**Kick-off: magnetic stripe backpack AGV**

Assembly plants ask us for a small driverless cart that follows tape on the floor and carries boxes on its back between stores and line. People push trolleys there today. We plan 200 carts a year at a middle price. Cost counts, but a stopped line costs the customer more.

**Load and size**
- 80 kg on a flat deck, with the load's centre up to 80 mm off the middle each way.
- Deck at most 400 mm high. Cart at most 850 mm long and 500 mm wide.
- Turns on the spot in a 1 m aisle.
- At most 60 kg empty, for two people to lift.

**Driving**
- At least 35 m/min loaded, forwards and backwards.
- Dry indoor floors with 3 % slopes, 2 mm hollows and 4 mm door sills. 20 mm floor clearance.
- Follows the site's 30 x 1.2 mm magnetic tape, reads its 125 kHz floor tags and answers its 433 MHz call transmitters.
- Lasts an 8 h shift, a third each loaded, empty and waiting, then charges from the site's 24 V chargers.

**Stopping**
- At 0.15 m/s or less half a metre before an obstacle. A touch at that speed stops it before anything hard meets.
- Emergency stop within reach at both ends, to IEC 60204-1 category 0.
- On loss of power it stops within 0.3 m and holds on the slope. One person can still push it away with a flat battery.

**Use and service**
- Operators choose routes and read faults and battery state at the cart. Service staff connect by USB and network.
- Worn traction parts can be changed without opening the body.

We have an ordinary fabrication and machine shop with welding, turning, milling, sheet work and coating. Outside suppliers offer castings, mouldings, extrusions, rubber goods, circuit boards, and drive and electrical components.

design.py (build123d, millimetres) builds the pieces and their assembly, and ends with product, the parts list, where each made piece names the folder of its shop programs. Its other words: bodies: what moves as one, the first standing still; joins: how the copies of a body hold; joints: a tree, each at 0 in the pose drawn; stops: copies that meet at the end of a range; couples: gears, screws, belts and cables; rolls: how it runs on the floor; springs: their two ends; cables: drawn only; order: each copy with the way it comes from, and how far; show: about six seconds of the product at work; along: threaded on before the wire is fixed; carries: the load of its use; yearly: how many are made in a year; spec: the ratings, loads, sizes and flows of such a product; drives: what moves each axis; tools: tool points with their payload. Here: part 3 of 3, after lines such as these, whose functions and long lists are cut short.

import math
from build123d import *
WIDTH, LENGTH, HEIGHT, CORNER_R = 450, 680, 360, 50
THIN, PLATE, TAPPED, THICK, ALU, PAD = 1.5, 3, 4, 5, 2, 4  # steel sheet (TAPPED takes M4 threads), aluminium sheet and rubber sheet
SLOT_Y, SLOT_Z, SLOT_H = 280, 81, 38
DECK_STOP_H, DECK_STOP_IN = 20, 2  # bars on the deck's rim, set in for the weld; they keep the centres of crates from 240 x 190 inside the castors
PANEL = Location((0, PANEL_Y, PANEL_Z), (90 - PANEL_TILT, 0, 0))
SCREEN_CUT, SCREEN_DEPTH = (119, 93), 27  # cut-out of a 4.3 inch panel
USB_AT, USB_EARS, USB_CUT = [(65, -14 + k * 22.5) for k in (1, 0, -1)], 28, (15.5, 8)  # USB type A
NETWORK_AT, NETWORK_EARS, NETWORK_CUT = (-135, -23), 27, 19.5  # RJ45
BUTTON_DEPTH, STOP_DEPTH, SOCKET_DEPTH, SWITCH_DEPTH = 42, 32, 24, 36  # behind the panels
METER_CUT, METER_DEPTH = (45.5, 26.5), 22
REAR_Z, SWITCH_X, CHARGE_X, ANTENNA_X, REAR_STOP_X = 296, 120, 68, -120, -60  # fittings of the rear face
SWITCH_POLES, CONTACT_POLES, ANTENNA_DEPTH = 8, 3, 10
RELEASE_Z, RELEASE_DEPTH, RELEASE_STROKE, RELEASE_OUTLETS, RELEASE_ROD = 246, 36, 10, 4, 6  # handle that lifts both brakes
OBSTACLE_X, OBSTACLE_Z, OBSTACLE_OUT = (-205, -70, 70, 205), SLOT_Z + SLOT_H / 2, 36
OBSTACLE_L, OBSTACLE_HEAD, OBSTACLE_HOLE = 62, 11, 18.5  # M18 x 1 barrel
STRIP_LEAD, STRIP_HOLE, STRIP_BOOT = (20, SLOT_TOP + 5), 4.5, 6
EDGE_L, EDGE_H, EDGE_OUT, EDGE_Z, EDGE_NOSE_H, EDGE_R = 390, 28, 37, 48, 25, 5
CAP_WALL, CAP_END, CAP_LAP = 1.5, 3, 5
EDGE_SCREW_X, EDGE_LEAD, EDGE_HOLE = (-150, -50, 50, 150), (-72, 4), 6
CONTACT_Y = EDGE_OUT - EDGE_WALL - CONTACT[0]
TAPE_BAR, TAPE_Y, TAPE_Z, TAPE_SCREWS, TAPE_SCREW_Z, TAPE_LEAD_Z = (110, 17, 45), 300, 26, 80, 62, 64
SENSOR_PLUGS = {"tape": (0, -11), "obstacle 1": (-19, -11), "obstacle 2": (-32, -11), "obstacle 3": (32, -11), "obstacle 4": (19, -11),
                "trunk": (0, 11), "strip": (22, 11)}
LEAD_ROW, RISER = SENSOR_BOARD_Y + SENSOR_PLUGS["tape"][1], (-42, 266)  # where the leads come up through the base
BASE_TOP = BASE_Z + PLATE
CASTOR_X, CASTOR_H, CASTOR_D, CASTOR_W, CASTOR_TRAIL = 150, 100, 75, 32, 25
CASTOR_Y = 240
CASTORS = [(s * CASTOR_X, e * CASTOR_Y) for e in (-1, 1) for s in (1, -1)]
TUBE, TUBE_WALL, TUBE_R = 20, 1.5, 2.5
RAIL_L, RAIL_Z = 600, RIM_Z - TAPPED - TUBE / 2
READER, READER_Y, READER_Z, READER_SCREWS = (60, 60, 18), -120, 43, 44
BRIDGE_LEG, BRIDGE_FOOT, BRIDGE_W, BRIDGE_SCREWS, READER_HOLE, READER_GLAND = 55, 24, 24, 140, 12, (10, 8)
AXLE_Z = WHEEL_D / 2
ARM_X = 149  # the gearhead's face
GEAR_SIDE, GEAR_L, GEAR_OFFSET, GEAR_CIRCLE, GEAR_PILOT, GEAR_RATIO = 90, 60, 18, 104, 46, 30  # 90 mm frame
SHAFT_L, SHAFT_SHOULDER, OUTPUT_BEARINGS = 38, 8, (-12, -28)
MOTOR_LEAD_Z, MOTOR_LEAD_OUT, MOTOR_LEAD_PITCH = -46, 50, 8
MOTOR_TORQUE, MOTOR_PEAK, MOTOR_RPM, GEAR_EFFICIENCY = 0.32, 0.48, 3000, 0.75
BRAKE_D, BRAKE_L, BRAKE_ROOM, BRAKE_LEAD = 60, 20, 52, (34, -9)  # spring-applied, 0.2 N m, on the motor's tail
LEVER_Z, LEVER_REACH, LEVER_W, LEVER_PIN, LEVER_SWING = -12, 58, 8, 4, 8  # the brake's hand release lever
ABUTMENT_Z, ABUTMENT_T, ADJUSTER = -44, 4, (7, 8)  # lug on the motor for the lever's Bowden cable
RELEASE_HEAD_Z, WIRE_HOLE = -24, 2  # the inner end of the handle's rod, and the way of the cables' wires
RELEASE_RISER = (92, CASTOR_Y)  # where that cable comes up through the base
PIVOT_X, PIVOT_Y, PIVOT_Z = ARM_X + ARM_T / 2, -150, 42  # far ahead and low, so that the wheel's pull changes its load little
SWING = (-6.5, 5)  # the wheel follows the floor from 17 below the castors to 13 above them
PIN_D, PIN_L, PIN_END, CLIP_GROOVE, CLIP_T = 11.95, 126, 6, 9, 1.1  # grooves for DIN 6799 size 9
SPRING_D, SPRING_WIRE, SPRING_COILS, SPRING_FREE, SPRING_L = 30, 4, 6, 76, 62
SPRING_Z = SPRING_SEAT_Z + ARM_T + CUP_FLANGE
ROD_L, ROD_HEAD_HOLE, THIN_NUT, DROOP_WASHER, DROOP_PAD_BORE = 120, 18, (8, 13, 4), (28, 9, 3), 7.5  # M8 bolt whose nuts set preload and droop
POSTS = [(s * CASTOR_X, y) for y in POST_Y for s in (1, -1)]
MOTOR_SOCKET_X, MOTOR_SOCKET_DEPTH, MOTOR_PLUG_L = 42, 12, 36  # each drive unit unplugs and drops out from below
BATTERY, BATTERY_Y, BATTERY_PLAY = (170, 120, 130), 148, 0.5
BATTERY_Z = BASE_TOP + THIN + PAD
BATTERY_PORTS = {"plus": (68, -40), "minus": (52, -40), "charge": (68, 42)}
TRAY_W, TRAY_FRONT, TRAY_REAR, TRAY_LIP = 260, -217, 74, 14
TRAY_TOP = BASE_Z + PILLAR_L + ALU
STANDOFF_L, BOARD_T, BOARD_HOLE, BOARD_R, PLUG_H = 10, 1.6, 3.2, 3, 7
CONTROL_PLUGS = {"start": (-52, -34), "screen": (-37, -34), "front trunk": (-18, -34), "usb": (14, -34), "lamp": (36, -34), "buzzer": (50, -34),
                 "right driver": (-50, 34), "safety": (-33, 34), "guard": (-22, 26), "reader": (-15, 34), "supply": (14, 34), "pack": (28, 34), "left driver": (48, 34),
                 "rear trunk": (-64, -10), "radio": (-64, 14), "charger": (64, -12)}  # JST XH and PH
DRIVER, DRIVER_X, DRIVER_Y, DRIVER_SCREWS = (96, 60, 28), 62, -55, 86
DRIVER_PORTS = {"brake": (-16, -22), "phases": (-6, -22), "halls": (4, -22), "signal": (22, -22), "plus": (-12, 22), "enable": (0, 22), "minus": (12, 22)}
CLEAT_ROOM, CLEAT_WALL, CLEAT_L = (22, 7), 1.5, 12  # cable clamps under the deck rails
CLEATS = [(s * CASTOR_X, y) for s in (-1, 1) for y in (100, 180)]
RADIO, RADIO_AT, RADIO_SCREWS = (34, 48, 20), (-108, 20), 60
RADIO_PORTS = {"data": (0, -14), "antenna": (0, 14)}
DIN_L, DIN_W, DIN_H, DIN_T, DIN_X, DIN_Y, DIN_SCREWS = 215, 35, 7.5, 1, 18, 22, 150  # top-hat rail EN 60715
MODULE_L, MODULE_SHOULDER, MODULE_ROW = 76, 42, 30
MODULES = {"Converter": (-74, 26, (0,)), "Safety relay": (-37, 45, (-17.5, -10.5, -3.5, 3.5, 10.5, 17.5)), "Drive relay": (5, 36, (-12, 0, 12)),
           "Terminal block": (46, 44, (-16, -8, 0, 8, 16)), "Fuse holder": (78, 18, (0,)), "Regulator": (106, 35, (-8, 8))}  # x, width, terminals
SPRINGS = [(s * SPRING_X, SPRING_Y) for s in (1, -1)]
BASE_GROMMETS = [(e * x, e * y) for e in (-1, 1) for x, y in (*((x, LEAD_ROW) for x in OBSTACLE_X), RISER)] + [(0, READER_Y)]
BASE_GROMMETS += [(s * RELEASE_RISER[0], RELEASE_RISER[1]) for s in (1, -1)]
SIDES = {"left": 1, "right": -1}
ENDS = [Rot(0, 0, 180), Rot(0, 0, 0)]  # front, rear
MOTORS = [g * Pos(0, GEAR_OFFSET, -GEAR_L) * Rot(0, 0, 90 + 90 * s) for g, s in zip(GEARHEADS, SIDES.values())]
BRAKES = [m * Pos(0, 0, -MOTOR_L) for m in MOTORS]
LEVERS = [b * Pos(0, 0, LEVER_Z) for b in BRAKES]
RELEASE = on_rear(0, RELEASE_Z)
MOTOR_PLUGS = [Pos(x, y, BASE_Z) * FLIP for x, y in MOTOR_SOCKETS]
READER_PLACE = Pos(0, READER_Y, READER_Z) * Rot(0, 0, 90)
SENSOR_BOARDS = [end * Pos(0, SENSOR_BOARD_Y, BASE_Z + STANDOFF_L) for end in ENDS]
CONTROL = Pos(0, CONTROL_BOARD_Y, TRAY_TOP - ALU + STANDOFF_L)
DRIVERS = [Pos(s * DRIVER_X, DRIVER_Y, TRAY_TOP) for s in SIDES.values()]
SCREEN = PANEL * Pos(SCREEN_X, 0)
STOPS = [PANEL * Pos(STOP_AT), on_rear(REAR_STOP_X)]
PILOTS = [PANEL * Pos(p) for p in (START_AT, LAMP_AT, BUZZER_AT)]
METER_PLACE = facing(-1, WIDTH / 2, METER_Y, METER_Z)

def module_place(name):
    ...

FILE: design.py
# ---------------------------------------------------------------- Wiring
# Battery rail, 21 to 29.4 V from the 20 Ah pack, 20 A: pack plus, fuse holder, main switch, terminal block; pack minus, terminal block (2.5 mm2).
#   The block's ways run from front to rear. From -x they are minus, two fused pairs, plus and minus; the two minus ways are bridged.
#   The charge socket goes to the pack's fused charge port, which lets no current out, so that the socket's pins are dead. The charger's
#   plug bridges the third pole to minus, which opens both drivers' run lines on the control board, whatever the firmware does.
# Drive rail, pack voltage, 2 x 8 A at peak torque: terminal block, drive relay (32 A), each driver (2.5 mm2). Each driver reaches its motor through
#   a socket in the base: a phase cable (3 x 1.5 mm2), a cable for the three Hall sensors, and one from its brake output (24 V, 0.17 A).
# Brakes: springs apply them, so the cart holds when it is stopped, switched off or without supply. A brake lifts only while its driver has
#   both the safety relay's enable, which feeds the brake output, and the controller's run line. 2 x 0.2 N m x 30 is 185 N at the floor:
#   it holds 133 kg on a 14 % slope, and stops it from 0.68 m/s in 0.2 m.
# Brake release: the handle on the rear face lifts both brakes by Bowden cables, without current, so that the cart can be pushed off an
#   obstacle or to its charger whatever has stopped it. Its switch lies in series with the rear stop button: no drive runs while it is out.
# Logic rail, pack voltage, fused at 3 A in the terminal block: regulator, converter, battery meter, and the control board's pack input, by
#   which the cart warns at 20 % of charge and parks at 10 %.
# Regulated rail, 24 V within 2 %, 1.25 A from the regulator: touchscreen (7 W), safety relay (2 W) and, through its contacts, the drive
#   relay's coil (2 W) and the drivers' enable inputs with both brakes (8 W).
# Sensor rail, 12 V, 2.5 A from the converter: control board, which makes its own 5 V, and from there the start button's lamp, power lamp,
#   buzzer, RFID reader, radio receiver and, by a trunk to each end's sensor board, four obstacle sensors, a tape sensor and an LED strip.
# Signals: speed, direction, run and speed pulses between control board and each driver; RS-485 to screen, tape sensors, reader and radio.
#   An open run line brakes, so the cart stops when the controller is unplugged, unpowered or reset by its watchdog.
# Obstacle sensors: they see 0.8 m ahead and conduct only while the way is clear. While any of the eight doesn't, the control board's guard,
#   which has no firmware and can't be muted, cuts both speed signals to the creep of 0.12 m/s; the firmware then stops, or creeps on to dock.
#   The drivers' down ramp is set to 1.2 m/s2, so that they reach creep in the guard's time; the firmware shapes its own, gentler stops.
#   If a wheel's pulses still show more than 0.15 m/s after 0.7 s, the guard's relay opens the stop circuit: the cart stands within 0.7 m.
#   An open lead or lost supply reads as blocked. A shorted output is found before each start, when the controller switches the sensors' two
#   feeds off in turn. A dead emitter or blinded lens reads as clear, and is found only at the home station, where the cart turns on the spot
#   past a post that all eight must report. They are not safety-rated.
# Stop circuit: both stop buttons and the release handle's switch (normally closed), the guard's relay and both safety edges (8k2, monitored)
#   go to the safety relay. At once, and without the controller, one contact drops the drive relay and another takes the enable from both
#   drivers and brakes (IEC 60204-1, stop category 0); a signal contact tells the control board. Only the start button's second contact resets
#   it, in the relay's own 24 V loop and in series with the drive relay's mirror contact, so that a welded pole bars the restart. The logic stays on.
POWER_D, LEAD_D, SIGNAL_D, TRUNK_D, PAIR_D = 3.6, 3.5, 4, 6, 2.5
BEND, BOWDEN_BEND = 3.6, 7  # bend radius, in diameters
RED, BLACK, GREY, BLUE = "red rubber", "black rubber", "grey rubber", "blue rubber"
LOOM_Z, LOOM_END, LOOM_STAGGER, LOOM_APPROACH, LOOM_FRONT = RAIL_Z - TUBE / 2 - CLEAT_WALL - CLEAT_ROOM[1] / 2, 219, 7, -104, -45
LANES = {"trunk": -CASTOR_X - 7, "antenna": -CASTOR_X - 1.5, "edge": -CASTOR_X + 3, "stop": -CASTOR_X + 8,  # signals under the right deck rail
         "fused": CASTOR_X + 4, "switched": CASTOR_X - 2, "charger": CASTOR_X - 8}  # power under the left one
LEVELS = [TRAY_TOP + 50 + 7 * k for k in range(14)]  # heights at which wires cross over the tray and the battery
LEAD_LEVELS = [BASE_TOP + 30 + 6 * k for k in range(3)]  # and over the sensor boards
STRAIGHT, SLACK, STOP_ASIDE, PLUG_LEADS = 24, 26, 36, {"brake": -6, "phases": -1, "halls": 4.5}
COIL_LOOP = (6, 24)  # how far the coil's lead spreads to each side, and stands out behind its terminals


def cable(d, finish, *way, on=(), bend=BEND):
    """A cable through the corners of way, each rounded; its first points lie on the bodies named, and the rest on the chassis."""
    way = [Vector(p) for p in way]
    heads = [(b - a).normalized() for a, b in zip(way, way[1:])]
    through = [(way[0], heads[0])]
    for corner, u, v in zip(way[1:], heads, heads[1:]):
        cut = bend * d * math.tan(math.radians(u.get_angle(v)) / 2)
        if (corner - u * cut - through[-1][0]).dot(u) > 2:
            through.append((corner - u * cut, u))
        through.append((corner + v * cut, v))
    if (way[-1] - through[-1][0]).dot(heads[-1]) < 2:
        through.pop()
    through.append((way[-1], heads[-1]))
    return {"d": d, "finish": finish,
            "through": [[on[k] if k < len(on) else "chassis", [round(c, 2) for c in p], [round(c, 4) for c in h]] for k, (p, h) in enumerate(through)]}


def spot(place, x=0, y=0, z=0):
    return (place * Pos(x, y, z)).position


def level(point, z):
    return Vector(point.X, point.Y, z)


def terminal(module, row, k=0):
    return spot(module_place(module), MODULES[module][2][k], {"front": -1, "rear": 1}[row] * MODULE_ROW, MODULE_SHOULDER - 2)


def control_plug(name):
    return spot(CONTROL, *CONTROL_PLUGS[name], BOARD_T + PLUG_H)


def battery_port(name):
    return spot(Pos(0, BATTERY_Y, BATTERY_Z), *BATTERY_PORTS[name], BATTERY[2] + PLUG_H)


def radio_port(name):
    return spot(Pos(*RADIO_AT, TRAY_TOP), *RADIO_PORTS[name], RADIO[2] + PLUG_H)


def arch(d, finish, a, b, k):
    """From one upright terminal over to another, at level k."""
    return cable(d, finish, a, level(a, LEVELS[k]), level(b, LEVELS[k]), b)


def from_panel(d, finish, place, depth, to, *by):
    """From the back of a fitting down into an upright terminal, by way of the places (x, y) given."""
    bend = spot(place, z=-depth - STRAIGHT)
    return cable(d, finish, spot(place, z=-depth), bend, *((x, y, bend.Z) for x, y in by), level(to, bend.Z), to)


def loom(d, finish, lane, way, to, k, leave=None):
    """Follows way, rises to its lane under a deck rail, leaves it at y = leave, and comes down from level k into an upright terminal."""
    x, (_, y, z), leave = LANES[lane], way[-1], to.Y if leave is None else leave
    return cable(d, finish, *way, (x, y, z), (x, y, LOOM_Z), (x, leave, LOOM_Z), (x, leave, LEVELS[k]), level(to, LEVELS[k]), to)


def from_rear(x, depth, k):
    """The way from a fitting of the rear face to the k-th place where a loom is entered."""
    return [(x, LENGTH / 2 - depth, REAR_Z), (x, LOOM_END - k * LOOM_STAGGER, REAR_Z)]


def jumper(at, depth, screen_port):
    """From a panel socket round to the back of the touchscreen."""
    deep = -SCREEN_DEPTH - STRAIGHT
    return cable(SIGNAL_D, BLUE, spot(PANEL, *at, -depth), spot(PANEL, *at, deep), spot(SCREEN, *screen_port, deep), spot(SCREEN, *screen_port, -SCREEN_DEPTH))


def end_cables(end, board):
    """Obstacle sensors, tape sensor and LED strip of one end, the strip up past the base's end and the others up through it, and over to its sensor board."""
    plug = {name: spot(board, x, y, BOARD_T + PLUG_H) for name, (x, y) in SENSOR_PLUGS.items()}

    def lead(d, finish, name, k, *way):
        way = [spot(end, *p) for p in way]
        return cable(d, finish, *way, level(way[-1], LEAD_LEVELS[k]), level(plug[name], LEAD_LEVELS[k]), plug[name])

    tail, (strip_x, strip_z) = SLOT_Y + OBSTACLE_OUT - OBSTACLE_L, STRIP_LEAD
    leads = [lead(LEAD_D, BLACK, f"obstacle {k}", abs(x) > CASTOR_X, (x, tail, OBSTACLE_Z), (x, LEAD_ROW, OBSTACLE_Z)) for k, x in enumerate(OBSTACLE_X, 1)]
    return leads + [lead(LEAD_D, GREY, "tape", 2, (0, TAPE_Y - TAPE_BAR[1] / 2, TAPE_LEAD_Z), (0, RISER[1], TAPE_LEAD_Z), (RISER[0] + 2, RISER[1], TAPE_LEAD_Z)),
                    lead(3, RED, "strip", 0, (strip_x, LENGTH / 2 - STRIP_BOOT, strip_z), (strip_x, TAPE_Y, strip_z))]

def edge_way(end, k):
    """From a contact strip through rail and skirt, and up through the base to level k."""
    x, z = EDGE_LEAD[0], EDGE_Z + EDGE_LEAD[1]
    riser = spot(end, RISER[0] - 2, RISER[1], z)
    return [spot(end, x, LENGTH / 2 + CONTACT_Y, z), spot(end, x, RISER[1], z), riser, level(riser, LEVELS[k])]


def edge_cables():
    front, rear = terminal("Safety relay", "front", 0), edge_way(ENDS[1], 7)
    rear += [(LOOM_APPROACH, RISER[1], LEVELS[7]), (LOOM_APPROACH, LOOM_END, LEVELS[7])]
    return [cable(LEAD_D, BLACK, *edge_way(ENDS[0], 7), level(front, LEVELS[7]), front), loom(LEAD_D, BLACK, "edge", rear, terminal("Safety relay", "rear", 0), 7)]


def drive_cables(name, motor, brake, plug, driver):
    """From motor and brake, with slack for the swing, up into the plug; from its socket to the driver; and the driver's own leads."""
    s, k = SIDES[name], name == "left"
    port = {what: spot(driver, x, y, DRIVER[2]) for what, (x, y) in DRIVER_PORTS.items()}
    gland, apart = spot(motor, MOTOR_LEAD_OUT, 0, MOTOR_LEAD_Z), Vector(s * MOTOR_LEAD_PITCH / 2, 0, 0)
    outlets = {"brake": spot(brake, BRAKE_LEAD[0], 0, BRAKE_LEAD[1]), "phases": gland - apart, "halls": gland + apart}
    leads = []
    for what, d, finish, height in (("brake", PAIR_D, BLUE, 2), ("phases", TRUNK_D, BLACK, 1), ("halls", SIGNAL_D, GREY, 0)):
        below, above = (spot(plug, s * PLUG_LEADS[what], 0, z) for z in (MOTOR_PLUG_L, -MOTOR_SOCKET_DEPTH))
        knee = Vector(outlets[what].X, gland.Y - 11, gland.Z)
        belly = Vector(below.X, knee.Y - SLACK, knee.Z - SLACK)
        leads += [cable(d, finish, outlets[what], knee, belly, level(below, belly.Z), below, on=[f"{name} arm"]), arch(d, finish, above, port[what], height)]
    return leads + [arch(POWER_D, RED, terminal("Drive relay", "front", 2 * k), port["plus"], 3),
                    arch(POWER_D, BLACK, terminal("Terminal block", "front", 4 * k), port["minus"], 4),
                    arch(PAIR_D, BLUE, terminal("Safety relay", "front", 4 + k), port["enable"], 5),
                    arch(SIGNAL_D, GREY, port["signal"], control_plug(f"{name} driver"), 4)]


def release_cables(name, motor, lever):
    """A Bowden cable: its sheath from the motor's lug up through the base to the handle's body, and its wire from the brake's lever to the handle."""
    s, (x, y) = SIDES[name], RELEASE_RISER
    lug, outlet = spot(motor, -LEVER_REACH, 0, ABUTMENT_Z + ADJUSTER[1]), spot(RELEASE, -s * RELEASE_OUTLETS, 0, -RELEASE_DEPTH)
    way = [lug, (s * x, lug.Y, lug.Z), (s * x, y, lug.Z), (s * x, y, RELEASE_Z), (outlet.X, y, RELEASE_Z), outlet]
    sheath = cable(4, BLACK, *way, on=[f"{name} arm"] * 3, bend=BOWDEN_BEND)
    nipple, head = spot(lever, -LEVER_REACH, 0, LEVER_W / 2), spot(RELEASE, -s * RELEASE_OUTLETS, 0, RELEASE_HEAD_Z)
    wire = [[f"{name} lever", [round(c, 2) for c in nipple], [s, 0, 0]], *sheath["through"], ["release handle", [round(c, 2) for c in head], [0, 1, 0]]]
    return [sheath, {"d": 1.5, "finish": "steel", "through": wire}]


def release_switch_cable():
    """From the handle's switch to the rear stop button."""
    a, b = spot(RELEASE, 0, 2 * CONTACT_POLES, -RELEASE_DEPTH), spot(STOPS[1], -CONTACT_POLES - 1, 0, -STOP_DEPTH)
    return cable(PAIR_D, RED, a, (a.X, a.Y - STRAIGHT, a.Z), (b.X, a.Y - STRAIGHT, b.Z), b)


def trunk_cables():
    front, rear = (spot(board, *SENSOR_PLUGS["trunk"], BOARD_T + PLUG_H) for board in SENSOR_BOARDS)
    return [arch(TRUNK_D, GREY, front, control_plug("front trunk"), 0),
            loom(TRUNK_D, GREY, "trunk", [rear, level(rear, LEVELS[0]), (LOOM_APPROACH, LOOM_END, LEVELS[0])], control_plug("rear trunk"), 0, LOOM_FRONT)]


def stop_cable():
    """The front stop button's lead turns inboard of the post and under the buzzer's lead, rises, and crosses the tray to the safety relay."""
    bend, to = spot(STOPS[0], z=-STOP_DEPTH - STRAIGHT), terminal("Safety relay", "front", 1)
    aside = bend - Vector(STOP_ASIDE, 0, 0)
    return cable(LEAD_D, RED, spot(STOPS[0], z=-STOP_DEPTH), bend, aside, level(aside, LEVELS[8]), level(to, LEVELS[8]), to)


def coil_cable():
    """From the safety relay to the drive relay's coil next to it, in a loop toward the battery."""
    a, b, z = terminal("Safety relay", "rear", 5), terminal("Drive relay", "rear", 0), LEVELS[2]
    out, back = (level(p, z) + Vector(k * COIL_LOOP[0], COIL_LOOP[1]) for p, k in ((a, -1), (b, 1)))
    return cable(PAIR_D, BLUE, a, level(a, z), out, back, level(b, z), b)


def charge_cable():
    """Climbs over the battery's edge to its charge port."""
    x, y, to = CHARGE_X - CONTACT_POLES, LENGTH / 2 - SOCKET_DEPTH, battery_port("charge")
    return cable(5, BLACK, (x, y, REAR_Z), (x, y - STRAIGHT, REAR_Z), (x, CASTOR_Y, LEVELS[13]), level(to, LEVELS[13]), to)


CABLES = [
    arch(POWER_D, RED, battery_port("plus"), terminal("Fuse holder", "rear"), 12),
    arch(POWER_D, BLACK, battery_port("minus"), terminal("Terminal block", "rear", 4), 12),
    loom(POWER_D, RED, "fused", from_rear(SWITCH_X + SWITCH_POLES, SWITCH_DEPTH, 0), terminal("Fuse holder", "front"), 7),
    loom(POWER_D, RED, "switched", from_rear(SWITCH_X - SWITCH_POLES, SWITCH_DEPTH, 1), terminal("Terminal block", "rear", 3), 7, DIN_Y - 22),
    charge_cable(),
    loom(PAIR_D, GREY, "charger", from_rear(CHARGE_X + CONTACT_POLES, SOCKET_DEPTH, 2), control_plug("charger"), 2, LOOM_FRONT),
    arch(POWER_D, RED, terminal("Terminal block", "front", 3), terminal("Drive relay", "rear", 2), 4),
    arch(SIGNAL_D, BLACK, terminal("Terminal block", "front", 2), terminal("Regulator", "rear", 0), 6),
    arch(SIGNAL_D, BLACK, terminal("Regulator", "front", 0), terminal("Safety relay", "rear", 3), 5),
    arch(SIGNAL_D, BLACK, terminal("Terminal block", "front", 1), terminal("Converter", "rear"), 6),
    arch(PAIR_D, RED, terminal("Terminal block", "rear", 1), control_plug("pack"), 7),
    coil_cable(),
    arch(PAIR_D, BLUE, terminal("Safety relay", "rear", 4), terminal("Drive relay", "rear", 1), 4),  # mirror contact
    from_panel(PAIR_D, BLUE, PILOTS[0] * Pos(CONTACT_POLES, 0), BUTTON_DEPTH, terminal("Safety relay", "front", 2)),  # reset
    arch(SIGNAL_D, RED, terminal("Converter", "front"), control_plug("supply"), 6),
    arch(PAIR_D, BLUE, terminal("Safety relay", "front", 3), control_plug("safety"), 2),
    arch(PAIR_D, RED, terminal("Safety relay", "rear", 2), control_plug("guard"), 11),
    arch(SIGNAL_D, GREY, radio_port("data"), control_plug("radio"), 3),
    arch(LEAD_D, GREY, spot(READER_PLACE, z=READER_GLAND[1]), control_plug("reader"), 0),
    from_panel(SIGNAL_D, BLACK, SCREEN * Pos(22, 36), SCREEN_DEPTH, terminal("Regulator", "rear", 1)),
    from_panel(LEAD_D, GREY, SCREEN * Pos(-17, -10), SCREEN_DEPTH, control_plug("screen")),
    from_panel(SIGNAL_D, BLUE, PANEL * Pos(USB_AT[2]), THIN + SOCKET_DEPTH, control_plug("usb")),
    jumper(USB_AT[0], THIN + SOCKET_DEPTH, (40, 12)),
    jumper(USB_AT[1], THIN + SOCKET_DEPTH, (40, -14)),
    jumper(NETWORK_AT, THIN + SOCKET_DEPTH, (-45, -23)),
    from_panel(LEAD_D, GREY, PILOTS[0] * Pos(0, -2 * CONTACT_POLES), BUTTON_DEPTH, control_plug("start")),
    from_panel(3, GREY, PILOTS[1], BUTTON_DEPTH, control_plug("lamp")),
    from_panel(3, GREY, PILOTS[2], BUTTON_DEPTH, control_plug("buzzer")),
    stop_cable(),
    release_switch_cable(),
    loom(LEAD_D, RED, "stop", from_rear(REAR_STOP_X, STOP_DEPTH, 1), terminal("Safety relay", "rear", 1), 8),
    loom(2.5, BLACK, "antenna", from_rear(ANTENNA_X, ANTENNA_DEPTH, -1), radio_port("antenna"), 6),
    from_panel(3, RED, METER_PLACE, METER_DEPTH, terminal("Terminal block", "rear", 2), (METER_DEPTH + STRAIGHT - WIDTH / 2, TRAY_REAR + 12)),
    *edge_cables(),
    *trunk_cables(),
    *(lead for end, board in zip(ENDS, SENSOR_BOARDS) for lead in end_cables(end, board)),
    *(lead for unit in zip(SIDES, MOTORS, BRAKES, MOTOR_PLUGS, DRIVERS) for lead in drive_cables(*unit)),
    *(lead for unit in zip(SIDES, MOTORS, LEVERS) for lead in release_cables(*unit)),
]


# ---------------------------------------------------------------- Product
def copies(name, last, first=1):
    return [f"{name}-{k}" for k in range(first, last + 1)]


def share(name, k, each):
    """The copies that belong to unit k, when each unit has that many."""
    return copies(name, k * each, (k - 1) * each + 1)


def made(name, material, finish, **more):
    return {name: {"folder": name.lower().replace(" ", "_"), "material": material, "finish": finish, **more}}


def bought(name, finish, material, grams, *threads):
    return {"bought": name, "finish": finish, "material": material, "grams": grams, **({"threads": list(threads)} if threads else {})}


def thread(male, d, pitch, z0, z1, x=0, y=0):
    return {"male": male, "d": d, "pitch": pitch, "from": [x, y, z0], "to": [x, y, z1]}


def put(what, way=None, travel=0):
    return {"put": [what] if isinstance(what, str) else what, **({"from": [round(c, 5) for c in way], "travel": travel} if way else {})}


def reach_in(what, *moves):
    """Comes down through the open top, then by the moves, which are given from its place outward."""
    return {"put": [what] if isinstance(what, str) else what, "path": [[round(c, 3) for c in move] for move in (*moves, (0, 0, HEIGHT))]}


def group(name, *steps):
    return {"group": name, "steps": list(steps)}


WHITE, ZINC = "#eeeeea paint", "zinc steel"
DC01, S235, FREE_CUTTING = "steel DC01", "mild steel S235", "free-cutting steel 11SMnPb30"
MOTOR = "brushless motor 24 V 100 W 3000 rpm with Hall sensors and spring-applied brake (0.2 N m, 24 V 4 W) with hand release lever, 90 mm frame"
GEARBOX = "parallel-shaft reducer 30:1, 90 mm frame, 15 mm keyed shaft"
CASTOR = "swivel castor 75 x 32, polyurethane, double ball race, sealed wheel bearings, 100 kg"
WHEEL = "AGV drive wheel 130 x 40, polyurethane 85 Shore A bonded to an aluminium hub, bore 15 H7 with keyway, 150 kg"
SCREEN_UNIT = "4.3 inch touchscreen panel 24 V 7 W"
OBSTACLE_UNIT = "infrared obstacle sensor M18, range 0.8 m, 12 V 25 mA, NPN normally closed"
EDGE_UNIT = "safety edge 28 x 36 with 8k2 contact strip"
START_UNIT, LAMP_UNIT = "lit push button 22 mm, two contacts, lamp 12 V", "pilot lamp 22 mm, 12 V 20 mA"
STOP_UNIT, METER_UNIT = "latching stop button 16 mm, normally closed, 3 A", "panel voltmeter 48 x 29 for a 24 V pack, range 8 to 60 V, snap-in"
RELEASE_UNIT = "ratchet pull handle 22 mm for two Bowden cables, with a normally closed switch"
BARREL_22, BARREL_16 = thread(True, 22, 1, 0, -14), thread(True, 16, 1, 0, -10)

PIECES = {
    **made("Shell", DC01, WHITE), **made("Rear shell", DC01, WHITE), **made("Skirt", DC01, WHITE), **made("Skirt rib", S235, WHITE),
    **made("Slot liner", DC01, WHITE), **made("Slot roof", DC01, WHITE), **made("Panel surround", DC01, WHITE),
    **made("Control panel", DC01, WHITE), **made("Screen frame", S235, WHITE), **made("Top flange", S235, WHITE), **made("Base plate", S235, WHITE),
    **made("Castor seat", S235, WHITE), **made("Post", S235, WHITE), **made("Deck rail", S235, WHITE),
    **made("Deck", S235, WHITE), **made("Side stop", S235, WHITE), **made("End stop", S235, WHITE), **made("Screen plate", DC01, WHITE),
    **made("Swing arm", S235, ZINC), **made("Spring seat", S235, ZINC), **made("Pivot boss", S235, ZINC), **made("Pivot bracket", S235, ZINC),
    **made("Pivot pin", "steel C45", "blackened steel"), **made("Stop pad", "rubber NBR", BLACK), **made("Droop pad", "rubber NBR", BLACK),
    **made("Drive spring", "spring steel", "blackened steel"), **made("Lower cup", FREE_CUTTING, ZINC), **made("Upper cup", FREE_CUTTING, ZINC),
    **made("End washer", S235, ZINC), **made("Tape bracket", "aluminium 5052-H32", "aluminium"), **made("Reader bridge", "aluminium 5052-H32", "aluminium"),
    **made("Battery tray", "galvanised steel DX51D", ZINC), **made("Battery strap", "galvanised steel DX51D", ZINC),
    **made("Battery mat", "rubber NBR", BLACK), **made("Strap pad", "foam", "black foam"),
    **made("Electrical tray", "aluminium 5052-H32", "aluminium"), **made("Control board", "FR4", "green"), **made("Sensor board", "FR4", "green"),
    **made("Edge rail", "aluminium 6063-T6", "#151517 paint"),

    "Castor plate": bought(CASTOR, ZINC, "steel", 230), "Castor fork": bought(CASTOR, ZINC, "steel", 230), "Castor wheel": bought(CASTOR, "#8a2620 plastic", "polyurethane", 180),
    "Gearhead": bought(GEARBOX, "#2a2c30 paint", "aluminium", 1050), "Shaft seal": bought(GEARBOX, BLACK, "rubber NBR", 4),
    "Output shaft": bought(GEARBOX, "steel", "steel", 300, thread(False, 6, 1, SHAFT_L, SHAFT_L - 16)), "Output bearing": bought(GEARBOX, "steel", "steel", 69),
    "Motor case": bought(MOTOR, "#2a2c30 paint", "aluminium", 450), "Motor stator": bought(MOTOR, "copper", "steel", 590),
    "Motor rotor": bought(MOTOR, "steel", "steel", 300), "Rotor bearing": bought(MOTOR, "steel", "steel", 19),
    "Hall sensor ring": bought(MOTOR, "green plastic", "FR4", 12),
    "Brake magnet": bought(MOTOR, "blackened steel", "steel", 260), "Brake armature": bought(MOTOR, "steel", "steel", 37), "Brake disc": bought(MOTOR, "steel", "steel", 20),
    "Brake lever": bought(MOTOR, ZINC, "steel", 30),
    "Release body": bought(RELEASE_UNIT, "chrome", "zinc", 60, BARREL_22), "Release handle": bought(RELEASE_UNIT, "#e8c21a plastic", "PA6", 15),
    "Motor socket": bought("keyed circular panel socket 22 mm, three poles 15 A and eight poles 3 A", "chrome", "zinc", 25,
                           thread(True, 22, 1, 0, -MOTOR_SOCKET_DEPTH), thread(True, 18, 1, 14, 4)),
    "Motor plug": bought("keyed circular plug with coupling ring, three poles 15 A and eight poles 3 A", "chrome", "zinc", 35, thread(False, 18, 1, 5, 14)),
    "Wheel hub": bought(WHEEL, "aluminium", "aluminium", 734), "Tyre": bought(WHEEL, "#d9681e plastic", "polyurethane", 125),
    "Input pinion": bought(GEARBOX, "steel", "steel", 12),
    "Wheel key": bought("parallel key DIN 6885 A 5x5x25", "steel", "steel C45", 5),
    "Pivot bush": bought("flanged bronze bush 12x14x15", "bronze", "phosphor bronze", 7),
    "Thrust washer": bought("shim ring DIN 988 12x18x1", "steel", "spring steel", 1), "Droop washer": bought("large washer ISO 7094 M8", ZINC, "steel", 13),
    "Flange pin": bought("spring pin ISO 8752 5x8", "steel", "spring steel", 1),
    "Safety edge": bought(EDGE_UNIT, "#101014 rubber", "rubber EPDM", 190), "Contact strip": bought(EDGE_UNIT, BLACK, "rubber EPDM", 45),
    "Edge cap": bought("end cap for safety edge 28 x 36", "#101014 plastic", "rubber EPDM", 6),
    "LED strip": bought("blue LED strip in silicone, self-adhesive, 12 V 2.6 W", "#8fb0ff plastic", "silicone", 14),
    "Obstacle sensor": bought(OBSTACLE_UNIT, "#f0602c plastic", "ABS", 22, thread(True, 18, 1, OBSTACLE_OUT - OBSTACLE_HEAD, -20)),
    "Sensor head": bought(OBSTACLE_UNIT, "#1a1438 plastic", "PC", 3),
    "Sensor nut": bought("plastic lock nut M18x1", "black plastic", "PA6", 1, thread(False, 18, 1, 0, 4)),
    "Tape sensor": bought("eight-point magnetic tape sensor 12 V 60 mA, RS-485", "#26282c plastic", "ABS", 130,
                          *({"male": False, "d": 4, "pitch": 0.7, "from": [k * TAPE_SCREWS / 2, TAPE_BAR[1] / 2, TAPE_SCREW_Z - TAPE_Z],
                             "to": [k * TAPE_SCREWS / 2, TAPE_BAR[1] / 2 - 10, TAPE_SCREW_Z - TAPE_Z]} for k in (-1, 1))),
    "RFID reader": bought("RFID reader 125 kHz, 12 V 100 mA, RS-485", "#c9c9c4 plastic", "ABS", 90, *(thread(False, 4, 0.7, 0, -10, k * READER_SCREWS / 2) for k in (-1, 1))),
    "Battery": bought("lithium battery pack 24 V 20 Ah with protection board, thermistor and fused charge port", "#2358a8 plastic", "ABS", 4000),
    "Motor driver": bought("brushless motor driver 24 V 8 A, supply range 18 to 36 V, four-quadrant, with separate up and down ramps, speed pulses, enable input and brake output", "#1d1f22 paint", "aluminium", 200),
    "Radio receiver": bought("radio remote receiver 433 MHz, 12 V 30 mA, RS-485", "#3a3d42 plastic", "ABS", 40),
    "DIN rail": bought("DIN rail 35 x 7.5, 215 long", ZINC, "steel", 74),
    "Converter": bought("DIN-rail converter 24 V to 12 V 30 W, input range 18 to 36 V", "#b9bcc0 plastic", "PC", 120),
    "Regulator": bought("DIN-rail buck-boost converter to regulated 24 V 30 W, input range 9 to 36 V", "#b9bcc0 plastic", "PC", 120),
    "Safety relay": bought("DIN-rail safety relay 24 V 2 W for three stop contacts and two 8k2 edges, monitored manual reset, two instant contacts and a signal contact", "#e8c21a plastic", "PA6", 160),
    "Drive relay": bought("DIN-rail contactor 32 A DC with mirror contact, coil 24 V 2 W with diode", "#e6e6e2 plastic", "PA6", 130),
    "Terminal block": bought("DIN-rail two-pole distribution block 32 A with 3 A fused ways", "#7d8288 plastic", "PA6", 110),
    "Fuse holder": bought("DIN-rail fuse holder with 10 x 38 fuse 20 A", "#e6e6e2 plastic", "PA6", 60),
    "Grommet": bought("rubber grommet for a 22 mm hole", BLACK, "rubber", 2), "Edge grommet": bought("rubber grommet for a 6 mm hole", BLACK, "rubber", 0.2),
    "Cable clamp": bought("self-adhesive cable clamp 22 x 7, hinged", "black plastic", "PA6", 2),
    "Base grommet": bought("rubber grommet for a 14 mm hole", BLACK, "rubber", 1),
    **{name: bought("spring washer DIN 127 B M6", ZINC, "spring steel", 1) for name in ("Motor spring washer", "End spring washer")},
    "Touchscreen": bought(SCREEN_UNIT, "#1b2226 plastic", "ABS", 225), "Screen glass": bought(SCREEN_UNIT, "#5b9be6 plastic", "glass", 13),
    "Screen clamp": bought("panel clamp of the touchscreen", ZINC, "steel", 4, thread(False, 3, 0.5, 0, -6)),
    "USB socket": bought("panel-mount USB type A socket", "#1c1c24 plastic", "PVC", 10, *(thread(False, 3, 0.5, 0, -6, k * USB_EARS / 2) for k in (-1, 1))),
    "Network socket": bought("panel-mount RJ45 socket", "black plastic", "PVC", 15, *(thread(False, 3, 0.5, 0, -6, k * NETWORK_EARS / 2) for k in (-1, 1))),
    "Start button": bought(START_UNIT, "black plastic", "PA6", 22, BARREL_22), "Start bezel": bought(START_UNIT, "chrome", "aluminium", 2),
    "Start lens": bought(START_UNIT, "#58f0b4 plastic", "PC", 4),
    "Power lamp": bought(LAMP_UNIT, "black plastic", "PA6", 15, BARREL_22), "Lamp lens": bought(LAMP_UNIT, "white plastic", "PC", 4),
    "Buzzer": bought("panel buzzer 22 mm, 12 V 20 mA", "#6e1418 plastic", "PC", 20, BARREL_22),
    "Stop button": bought(STOP_UNIT, "chrome", "brass", 22, BARREL_16), "Stop mushroom": bought(STOP_UNIT, "#b01218 plastic", "aluminium", 9),
    "Main switch": bought("rotary main switch 22 mm with key lug, 48 V 32 A", "black plastic", "PA6", 70, thread(True, 22, 1, 9, 0)),
    "Charge socket": bought("charging socket GX16, three poles, 7 A", "chrome", "zinc", 12, BARREL_16),
    "Antenna": bought("stub antenna 433 MHz with bulkhead stud", "black plastic", "TPE", 10, thread(True, 6, 1, 0, -ANTENNA_DEPTH)),
    "Large panel nut": bought("panel nut M22x1", "black plastic", "PA6", 2, thread(False, 22, 1, 0, 5)),
    "Motor socket nut": bought("metal lock nut M22x1", "chrome", "brass", 10, thread(False, 22, 1, 0, 5)),
    "Small panel nut": bought("panel nut M16x1", "chrome", "brass", 3, thread(False, 16, 1, 0, 3)),
    "Battery meter": bought(METER_UNIT, "black plastic", "ABS", 18), "Meter window": bought(METER_UNIT, "#6a2438 plastic", "acrylic", 1),
    # Steel screws in metal that have no spring washer are set with medium threadlocker.
    **{name: {"bought": size, "finish": ZINC} for size, names in {
        "ISO10642 M4x8": ["Deck screw"], "ISO4762 M6x12": ["Castor screw"], "ISO4762 M6x16": ["Bracket screw", "End screw"], "ISO4762 M6x80": ["Motor screw"],
        "ISO4762 M5x12": ["Pillar screw"], "ISO7380 M5x8": ["Battery screw"], "ISO7380 M4x12": ["Tape sensor screw"], "ISO7380 M4x10": ["Reader screw"],
        "ISO7380 M4x8": ["Base screw", "Rib screw", "Unit screw"], "ISO7380 M4x6": ["Rail screw", "DIN rail screw", "Screen plate screw"],
        "ISO7045 M3x6": ["Sensor board screw", "Control board screw"], "ISO7045 M3x8": ["Socket screw"], "ISO7045 M3x16": ["Clamp screw"],
        "ISO4035 M6": ["Antenna nut"], "ISO2338 6x10": ["Bracket dowel"], "ISO7089 M4": ["Tape sensor washer"], "ISO7089 M6": ["Motor washer"], "DIN6799 9": ["Pin clip"],
        "ISO4017 M8x120": ["Spring rod"], "ISO4035 M8": ["Rod nut", "Preload nut"], "ISO7040 M8": ["Droop nut"],
        "CLINCH M4": ["Skirt nut", "Tray nut", "Base nut", "Rib nut"], "CLINCH M5": ["Battery nut"], "CLINCH M6": ["Castor nut", "Bracket nut"],
        "STANDOFF M3x10": ["Base standoff", "Tray standoff"], "STANDOFF M5x25": ["Tray pillar"]}.items() for name in names},
}

ABOVE, BELOW, FRONT, REAR = (0, 0, 1), (0, 0, -1), (0, -1, 0), (0, 1, 0)
PANEL_OUT, PANEL_IN = PANEL.z_axis.direction, -PANEL.z_axis.direction
GEARBOX_PARTS = {"Gearhead": 1, "Output bearing": 2, "Shaft seal": 1}
MOTOR_PARTS = {"Motor case": 1, "Motor stator": 1, "Rotor bearing": 2, "Hall sensor ring": 1, "Brake magnet": 1, "Brake armature": 1}
BODIES, JOINTS, STOPS_MET, COUPLES, DRIVES, WHEEL_LIST = {"chassis": ["Base plate-1"]}, [], [], [], [], []
SHELLS, SPRING_LIST = ["Shell-1", "Rear shell-1"], []
BODIES |= {"release handle": ["Release handle-1"]}
JOINTS += [{"name": "brake release", "type": "slide", "on": "chassis", "moves": "release handle", "at": [0, LENGTH / 2, RELEASE_Z], "axis": list(REAR),
            "range": [0, RELEASE_STROKE], "holds_by": ["Release handle-1", "Release body-1"]}]

# MIG: with the base lying flat, posts, rails and flange are stacked on their pegs and pins, clamped down on the posts' shoulders and welded
# from above, so that nothing stands proud under the base. The frame is then turned on to its flange for seats, liners and roofs, which are
# tabbed. Shell, rear face and skirts are open panels, which slide on from the ends until they stop on these plates, are clamped flush, and are
# stitch welded inside, 30 mm clear of every clinch nut. Their butt seams take up the length and are ground flush, and all outer edges are
# rounded before coating.
JOINS = [["Shell-1", other, "weld"] for other in ("Rear shell-1", *copies("Skirt", 2), "Base plate-1", "Panel surround-1", "Control panel-1")]
for k, shell in enumerate(SHELLS, 1):
    JOINS += [[shell, other, "weld"] for other in ("Top flange-1", f"Slot roof-{k}")]
    JOINS += [[f"Slot liner-{k}", other, "weld"] for other in ("Base plate-1", f"Slot roof-{k}", f"Skirt-{k}")]
    JOINS += [[f"Skirt rib-{k}", f"Skirt-{k}", "weld"]]
JOINS += [[seat, "Base plate-1", "weld"] for seat in copies("Castor seat", 4)]
JOINS += [[f"Post-{k}", other, "weld"] for k, (x, _) in enumerate(POSTS, 1) for other in ("Base plate-1", f"Deck rail-{1 + (x < 0)}")]
JOINS += [["Control panel-1", other, "weld"] for other in ("Panel surround-1", "Screen frame-1")]
JOINS += [[stop, "Deck-1", "weld"] for stop in copies("Side stop", 2) + copies("End stop", 2)]  # stitched on the outer side
JOINS += [[rail, "Top flange-1", "weld"] for rail in copies("Deck rail", 2)] + [[pin, "Top flange-1", "press"] for pin in copies("Flange pin", 4)]
BASE_INSERTS = {ABOVE: copies("Base nut", 2) + copies("Bracket nut", 8), BELOW: copies("Base standoff", 8) + copies("Tray pillar", 4) + copies("Battery nut", 6)}
JOINS += [[part, "Base plate-1", "press"] for parts in BASE_INSERTS.values() for part in parts]
JOINS += [[part, f"Castor seat-{k}", "press"] for k in range(1, 5) for part in share("Castor nut", k, 4)]
for k, shell in enumerate(SHELLS, 1):
    for name, each, sheet in (("Skirt nut", 4, f"Skirt-{k}"), ("Rib nut", 2, f"Skirt rib-{k}")):
        JOINS += [[part, sheet, "press"] for part in share(name, k, each)]
    JOINS += [[f"LED strip-{k}", shell, "glue"], [f"Edge grommet-{k}", f"Skirt-{k}", "snap"]]
JOINS += [[part, "Electrical tray-1", "press"] for part in copies("Tray nut", 8) + copies("Tray standoff", 6)]
JOINS += [[part, "Electrical tray-1", "snap"] for part in copies("Grommet", 3)] + [[f"{name}-1", "DIN rail-1", "snap"] for name in MODULES]
JOINS += [["Battery meter-1", "Shell-1", "snap"], ["Strap pad-1", "Battery strap-1", "glue"], ["Battery mat-1", "Battery tray-1", "glue"]]
JOINS += [[part, "Base plate-1", "snap"] for part in copies("Base grommet", len(BASE_GROMMETS))] + [[pad, "Base plate-1", "glue"] for pad in copies("Stop pad", 2)]
JOINS += [[part, f"Safety edge-{k}", "glue"] for k in (1, 2) for part in share("Edge cap", k, 2)]
# Bonded in by the makers of these units
JOINS += [["Screen glass-1", "Touchscreen-1", "glue"], ["Meter window-1", "Battery meter-1", "glue"]]
JOINS += [[f"Contact strip-{k}", f"Safety edge-{k}", "glue"] for k in (1, 2)]
JOINS += [[f"Cable clamp-{k}", f"Deck rail-{1 + (x < 0)}", "glue"] for k, (x, _) in enumerate(CLEATS, 1)]

ORDER = [
    put("Base plate-1"), *(put(parts, way, 30) for way, parts in BASE_INSERTS.items()),
    put(copies("Post", len(POSTS)), ABOVE, 30), put(copies("Deck rail", 2), ABOVE, 30), put("Top flange-1", ABOVE, 20), put(copies("Flange pin", 4), ABOVE, 15),
    *(group(f"seat {k}", put(f"Castor seat-{k}"), put(share("Castor nut", k, 4), ABOVE, 55)) for k in range(1, 5)),
    *(put(f"@seat {k}", BELOW, 20) for k in range(1, 5)),
    *(put(f"Slot {part}-{k}", way, 20) for part in ("liner", "roof") for k, way in ((1, FRONT), (2, REAR))),
    group("panel", put("Control panel-1"), put("Screen frame-1", PANEL_IN, 20), put("Panel surround-1", ABOVE, 170)),
    *(group(f"rib {k}", put(f"Skirt rib-{k}"), put(share("Rib nut", k, 2), ABOVE, 10)) for k in (1, 2)),
    *(group(f"skirt {k}", put(f"Skirt-{k}"), put(share("Skirt nut", k, 4), inward, 10), put(f"@rib {k}", BELOW, 20)) for k, inward in ((1, REAR), (2, FRONT))),
    group("shell", put("Shell-1"), put("@panel", REAR, 60)),
    put("@shell", FRONT, LENGTH), put("Rear shell-1", REAR, 70), put("@skirt 1", FRONT, 70), put("@skirt 2", REAR, 70),
    put(copies("Base grommet", len(BASE_GROMMETS)), ABOVE, 15), put(copies("Stop pad", 2), BELOW, 120),
    put(copies("Motor socket", 2), BELOW, 130), put(copies("Motor socket nut", 2), ABOVE, 20),
]

for k, e in enumerate((-1, 1), 1):
    outward, inward = (0, e, 0), (0, -e, 0)
    ORDER += [group(f"tape sensor {k}", put(f"Tape bracket-{k}"), put(f"Tape sensor-{k}", inward, 20),
                    put(share("Tape sensor washer", k, 2), outward, 30), put(share("Tape sensor screw", k, 2), outward, 30)),
              put(f"@tape sensor {k}", BELOW, 50), put(share("Rib screw", k, 2), BELOW, 20),
              put(f"Edge rail-{k}", outward, 20), put(share("Rail screw", k, 4), outward, 20), put(f"Edge grommet-{k}", outward, 20),
              put([f"Safety edge-{k}", f"Contact strip-{k}"], (1, 0, 0), EDGE_L + 10),
              put(f"Edge cap-{2 * k - 1}", (e, 0, 0), 40), put(f"Edge cap-{2 * k}", (-e, 0, 0), 40)]
    for n in range(4 * k - 3, 4 * k + 1):
        ORDER += [put([f"Obstacle sensor-{n}", f"Sensor head-{n}"], outward, 90)]
    ORDER += [put(share("Sensor nut", k, 4), outward, 65), put(f"LED strip-{k}", outward, 70),
              {"put": share("Sensor nut", k + 2, 4), "path": [[0, -e * 35, 0], [0, 0, -OBSTACLE_Z]]},
              put(f"Sensor board-{k}", ABOVE, 20), put(share("Sensor board screw", k, 4), ABOVE, 20)]

for k, (name, s) in enumerate(SIDES.items(), 1):
    arm, outward, inward = f"Swing arm-{k}", (s, 0, 0), (-s, 0, 0)
    gearbox, motor = ([copy for part, each in parts.items() for copy in share(part, k, each)] for parts in (GEARBOX_PARTS, MOTOR_PARTS))
    bushes, clips, nuts, dowels = (share(part, k, 2) for part in ("Pivot bush", "Pin clip", "Preload nut", "Bracket dowel"))
    bolting = [share(part, k, 4) for part in ("Motor washer", "Motor spring washer", "Motor screw")]
    BODIES |= {f"{name} arm": [arm, f"Pivot boss-{k}", f"Spring seat-{k}", f"Lower cup-{k}", *bushes, *gearbox, *motor,
                               *(part for parts in bolting for part in parts)],
               f"{name} wheel": [f"{part}-{k}" for part in ("Output shaft", "Wheel key", "Wheel hub", "Tyre", "End washer", "End spring washer", "End screw")],
               f"{name} rotor": [f"Motor rotor-{k}", f"Input pinion-{k}", f"Brake disc-{k}"], f"{name} lever": [f"Brake lever-{k}"]}
    JOINTS += [{"name": f"{name} suspension", "type": "hinge", "on": "chassis", "moves": f"{name} arm",
                "at": [s * PIVOT_X, PIVOT_Y, PIVOT_Z], "axis": [1, 0, 0], "range": list(SWING)},
               {"name": f"{name} wheel", "type": "hinge", "on": f"{name} arm", "moves": f"{name} wheel", "at": [s * ARM_X, 0, AXLE_Z], "axis": [1, 0, 0]},
               {"name": f"{name} rotor", "type": "hinge", "on": f"{name} arm", "moves": f"{name} rotor",
                "at": [s * (ARM_X - GEAR_L), 0, AXLE_Z + GEAR_OFFSET], "axis": [1, 0, 0]},
               {"name": f"{name} brake lever", "type": "hinge", "on": f"{name} arm", "moves": f"{name} lever",
                "at": [round(c, 3) for c in LEVERS[k - 1].position], "axis": [0, 0, -s], "range": [0, LEVER_SWING]}]
    # The arm swings only where the floor is uneven, or when the cart is lifted.
    STOPS_MET += [{"joint": f"{name} suspension", "at": at, "between": pair} for at, pair in zip(SWING, ([f"Spring seat-{k}", f"Droop pad-{k}"], [arm, f"Stop pad-{k}"]))]
    SPRING_LIST += [{"copy": f"Drive spring-{k}", "from": [f"{name} arm", [*SPRINGS[k - 1], SPRING_Z]], "to": ["chassis", [*SPRINGS[k - 1], SPRING_Z + SPRING_L]]}]
    COUPLES += [{"follows": f"{name} rotor", "drive": f"{name} wheel", "ratio": GEAR_RATIO, "between": [f"Input pinion-{k}", f"Output shaft-{k}"], "unit": True},
                {"follows": f"{name} brake lever", "drive": "brake release", "ratio": LEVER_SWING / RELEASE_STROKE, "cable": True}]
    DRIVES += [{"joint": f"{name} wheel", "by": [f"Motor case-{k}", f"Motor rotor-{k}"], "rated": round(MOTOR_TORQUE * GEAR_RATIO * GEAR_EFFICIENCY, 1),
                "peak": round(MOTOR_PEAK * GEAR_RATIO * GEAR_EFFICIENCY, 1), "speed": MOTOR_RPM * 6 / GEAR_RATIO, "brake": True}]
    WHEEL_LIST += [[f"{name} wheel", f"Tyre-{k}"]]
    JOINS += [[f"Pivot boss-{k}", arm, "weld"], [f"Spring seat-{k}", arm, "weld"], [f"Droop pad-{k}", f"Spring rod-{k}", "press"]]
    JOINS += [[f"Input pinion-{k}", f"Motor rotor-{k}", "press"]]
    JOINS += [[bush, f"Pivot boss-{k}", "press"] for bush in bushes] + [[dowel, f"Pivot bracket-{k}", "press"] for dowel in dowels]
    # The unit is built on the bench, where its nuts are run down until the tyre presses a scale with 185 N, and locked. The droop nut keeps the
    # spring captive, so the unit comes out again from below, by one plug, the release cable's nipple and four screws, with the deck left on.
    ORDER += [
        group(f"{name} fork", put(f"Pivot bracket-{k}"), put(dowels, ABOVE, 15), put(f"Spring rod-{k}", ABOVE, ROD_L + 10),
              *(put(part, BELOW, ROD_L) for part in (f"Rod nut-{k}", *nuts, f"Upper cup-{k}"))),
        group(f"{name} drive", put(arm), put(f"Pivot boss-{k}", outward, 50), put(f"Spring seat-{k}", outward, 20), put(bushes[0], outward, 20), put(bushes[1], inward, 20),
              put([*gearbox, f"Output shaft-{k}", f"Input pinion-{k}"], inward, 50), put([*motor, f"Motor rotor-{k}", f"Brake disc-{k}", f"Brake lever-{k}"], inward, 30),
              *(put(parts, inward, 85) for parts in bolting), put(f"Wheel key-{k}", (0, s, 0), 10),
              put([f"Wheel hub-{k}", f"Tyre-{k}"], outward, 40), *(put(f"End {part}-{k}", outward, 30) for part in ("washer", "spring washer", "screw")),
              put(f"Lower cup-{k}", ABOVE, 20), put(f"Drive spring-{k}", ABOVE, 20), put(f"@{name} fork", ABOVE, ROD_L),
              put(f"Thrust washer-{k}", BELOW, 25), put(f"Pivot pin-{k}", outward, PIN_L + 5), put(clips, BELOW, 25),
              *(put(f"Droop {part}-{k}", BELOW, 30) for part in ("pad", "washer", "nut"))),
        put(f"@{name} drive", BELOW, 140), put(share("Bracket screw", k, 4), BELOW, 130), put(f"Motor plug-{k}", BELOW, 120),
    ]

for k, (x, y) in enumerate(CASTORS, 1):
    BODIES |= {f"castor {k} fork": [f"Castor fork-{k}"], f"castor {k} wheel": [f"Castor wheel-{k}"]}
    JOINTS += [{"name": f"castor {k} swivel", "type": "hinge", "on": "chassis", "moves": f"castor {k} fork", "at": [x, y, CASTOR_H - 14], "axis": [0, 0, 1]},
               {"name": f"castor {k} wheel", "type": "hinge", "on": f"castor {k} fork", "moves": f"castor {k} wheel",
                "at": [x, y + CASTOR_TRAIL, CASTOR_D / 2], "axis": [1, 0, 0]}]
    WHEEL_LIST += [[f"castor {k} wheel", f"Castor wheel-{k}"]]
    ORDER += [put([f"Castor {part}-{k}" for part in ("plate", "fork", "wheel")], BELOW, 110)]

ORDER += [
    put(copies("Castor screw", 16), BELOW, 90),
    group("reader", put("RFID reader-1"), put("Reader bridge-1", ABOVE, 10), put(copies("Reader screw", 2), ABOVE, 15)),
    put("@reader", BELOW, 130), put(copies("Base screw", 2), BELOW, 130),
    *(reach_in(f"Cable clamp-{k}", (0, 0, -5), (-x / 3, 0, 0)) for k, (x, _) in enumerate(CLEATS, 1)),
    put("Battery tray-1", ABOVE, 30), put(copies("Battery screw", 4), ABOVE, 30), put("Battery mat-1", ABOVE, 30),
    group("tray", put("Electrical tray-1"), put(copies("Tray nut", 8) + copies("Tray standoff", 6), BELOW, 20), put(copies("Grommet", 3), ABOVE, 15),
          put(["Control board-1", *copies("Motor driver", 2), "Radio receiver-1", "DIN rail-1"], ABOVE, 20),
          put(copies("Control board screw", 6) + copies("Unit screw", 6) + copies("DIN rail screw", 2), ABOVE, 30),
          put([f"{name}-1" for name in MODULES], ABOVE, 20)),
    put("@tray", ABOVE, 220), put(copies("Pillar screw", 4), ABOVE, 20),
    group("screen", put("Screen plate-1"), put(["Touchscreen-1", "Screen glass-1"], PANEL_OUT, 35),
          put(copies("Screen clamp", 2), -PANEL.y_axis.direction, 15), put(copies("Screen clamp", 4, 3), PANEL.y_axis.direction, 15), put(copies("Clamp screw", 4), PANEL_IN, 30),
          put(copies("USB socket", 3), PANEL_IN, 10), put(copies("Socket screw", 6), PANEL_OUT, 15)),
    put("@screen", PANEL_OUT, 60), put(copies("Screen plate screw", 4), PANEL_OUT, 30),
    reach_in("Network socket-1", PANEL_IN * 30, (30, 0, 0)), put(copies("Socket screw", 8, 7), PANEL_OUT, 30),
    put(["Start button-1", "Start bezel-1", "Start lens-1"], PANEL_OUT, 65), put(["Power lamp-1", "Lamp lens-1"], PANEL_OUT, 65), put("Buzzer-1", PANEL_OUT, 65),
    put(["Stop button-1", "Stop mushroom-1"], PANEL_OUT, 50),
    reach_in("Large panel nut-1", PANEL_IN * 48, (30, 0, 0)), reach_in([*copies("Large panel nut", 3, 2), "Small panel nut-1"], PANEL_IN * 48, (-30, 0, 0)),
    put(["Stop button-2", "Stop mushroom-2"], REAR, 40), put(["Charge socket-1", "Antenna-1"], REAR, 30), reach_in("Main switch-1", (0, -60, 0), (-20, 0, 0)),
    put(["Release body-1", "Release handle-1"], REAR, 45), reach_in("Large panel nut-5", (0, -45, 0)),
    put("Large panel nut-4", REAR, 30), reach_in([*copies("Small panel nut", 3, 2), "Antenna nut-1"], (0, -40, 0)),
    put(["Battery meter-1", "Meter window-1"], (-1, 0, 0), 30),
    put("Battery-1", ABOVE, 320), group("strap", put("Battery strap-1"), put("Strap pad-1", BELOW, 140)),
    put("@strap", ABOVE, 320), put(copies("Battery screw", 6, 5), ABOVE, 20),
    group("deck", put("Deck-1"), put(copies("Side stop", 2) + copies("End stop", 2), ABOVE, 15)),
    put("@deck", ABOVE, 20), put(copies("Deck screw", 10), ABOVE, 30),
]

SWIVELLED = [f"castor {k} swivel" for k in range(1, 5)]
product = {
    "name": "Magnetic-tape backpack AGV, 80 kg",
    "yearly": 200,
    "pieces": PIECES,
    "bodies": BODIES,
    "joins": JOINS,
    "joints": JOINTS,
    "stops": STOPS_MET,
    "couples": COUPLES,
    "springs": SPRING_LIST,
    "drives": DRIVES,
    "rolls": {"along": list(FRONT), "wheels": WHEEL_LIST},
    "tools": [{"on": "Deck-1", "at": [0, 0, HEIGHT], "payload_kg": 80}],
    "carries": [{"on": ["Deck-1"], "newtons": 785}],
    "cables": CABLES,
    "order": ORDER,
    "show": [{"light": True, "seconds": 0.5},
             {"move": {"roll": 900}, "seconds": 2.7},
             {"move": {"roll": 820, **{joint: 180 for joint in SWIVELLED}}, "seconds": 0.8},
             {"move": {"roll": 0}, "seconds": 2}],
    "spec": {"grams": 53000, "size": [WIDTH, LENGTH + 2 * (EDGE_OUT + CAP_WALL), HEIGHT + DECK_STOP_H], "volts": 24, "watts": 60, "run_hours": 8},
}
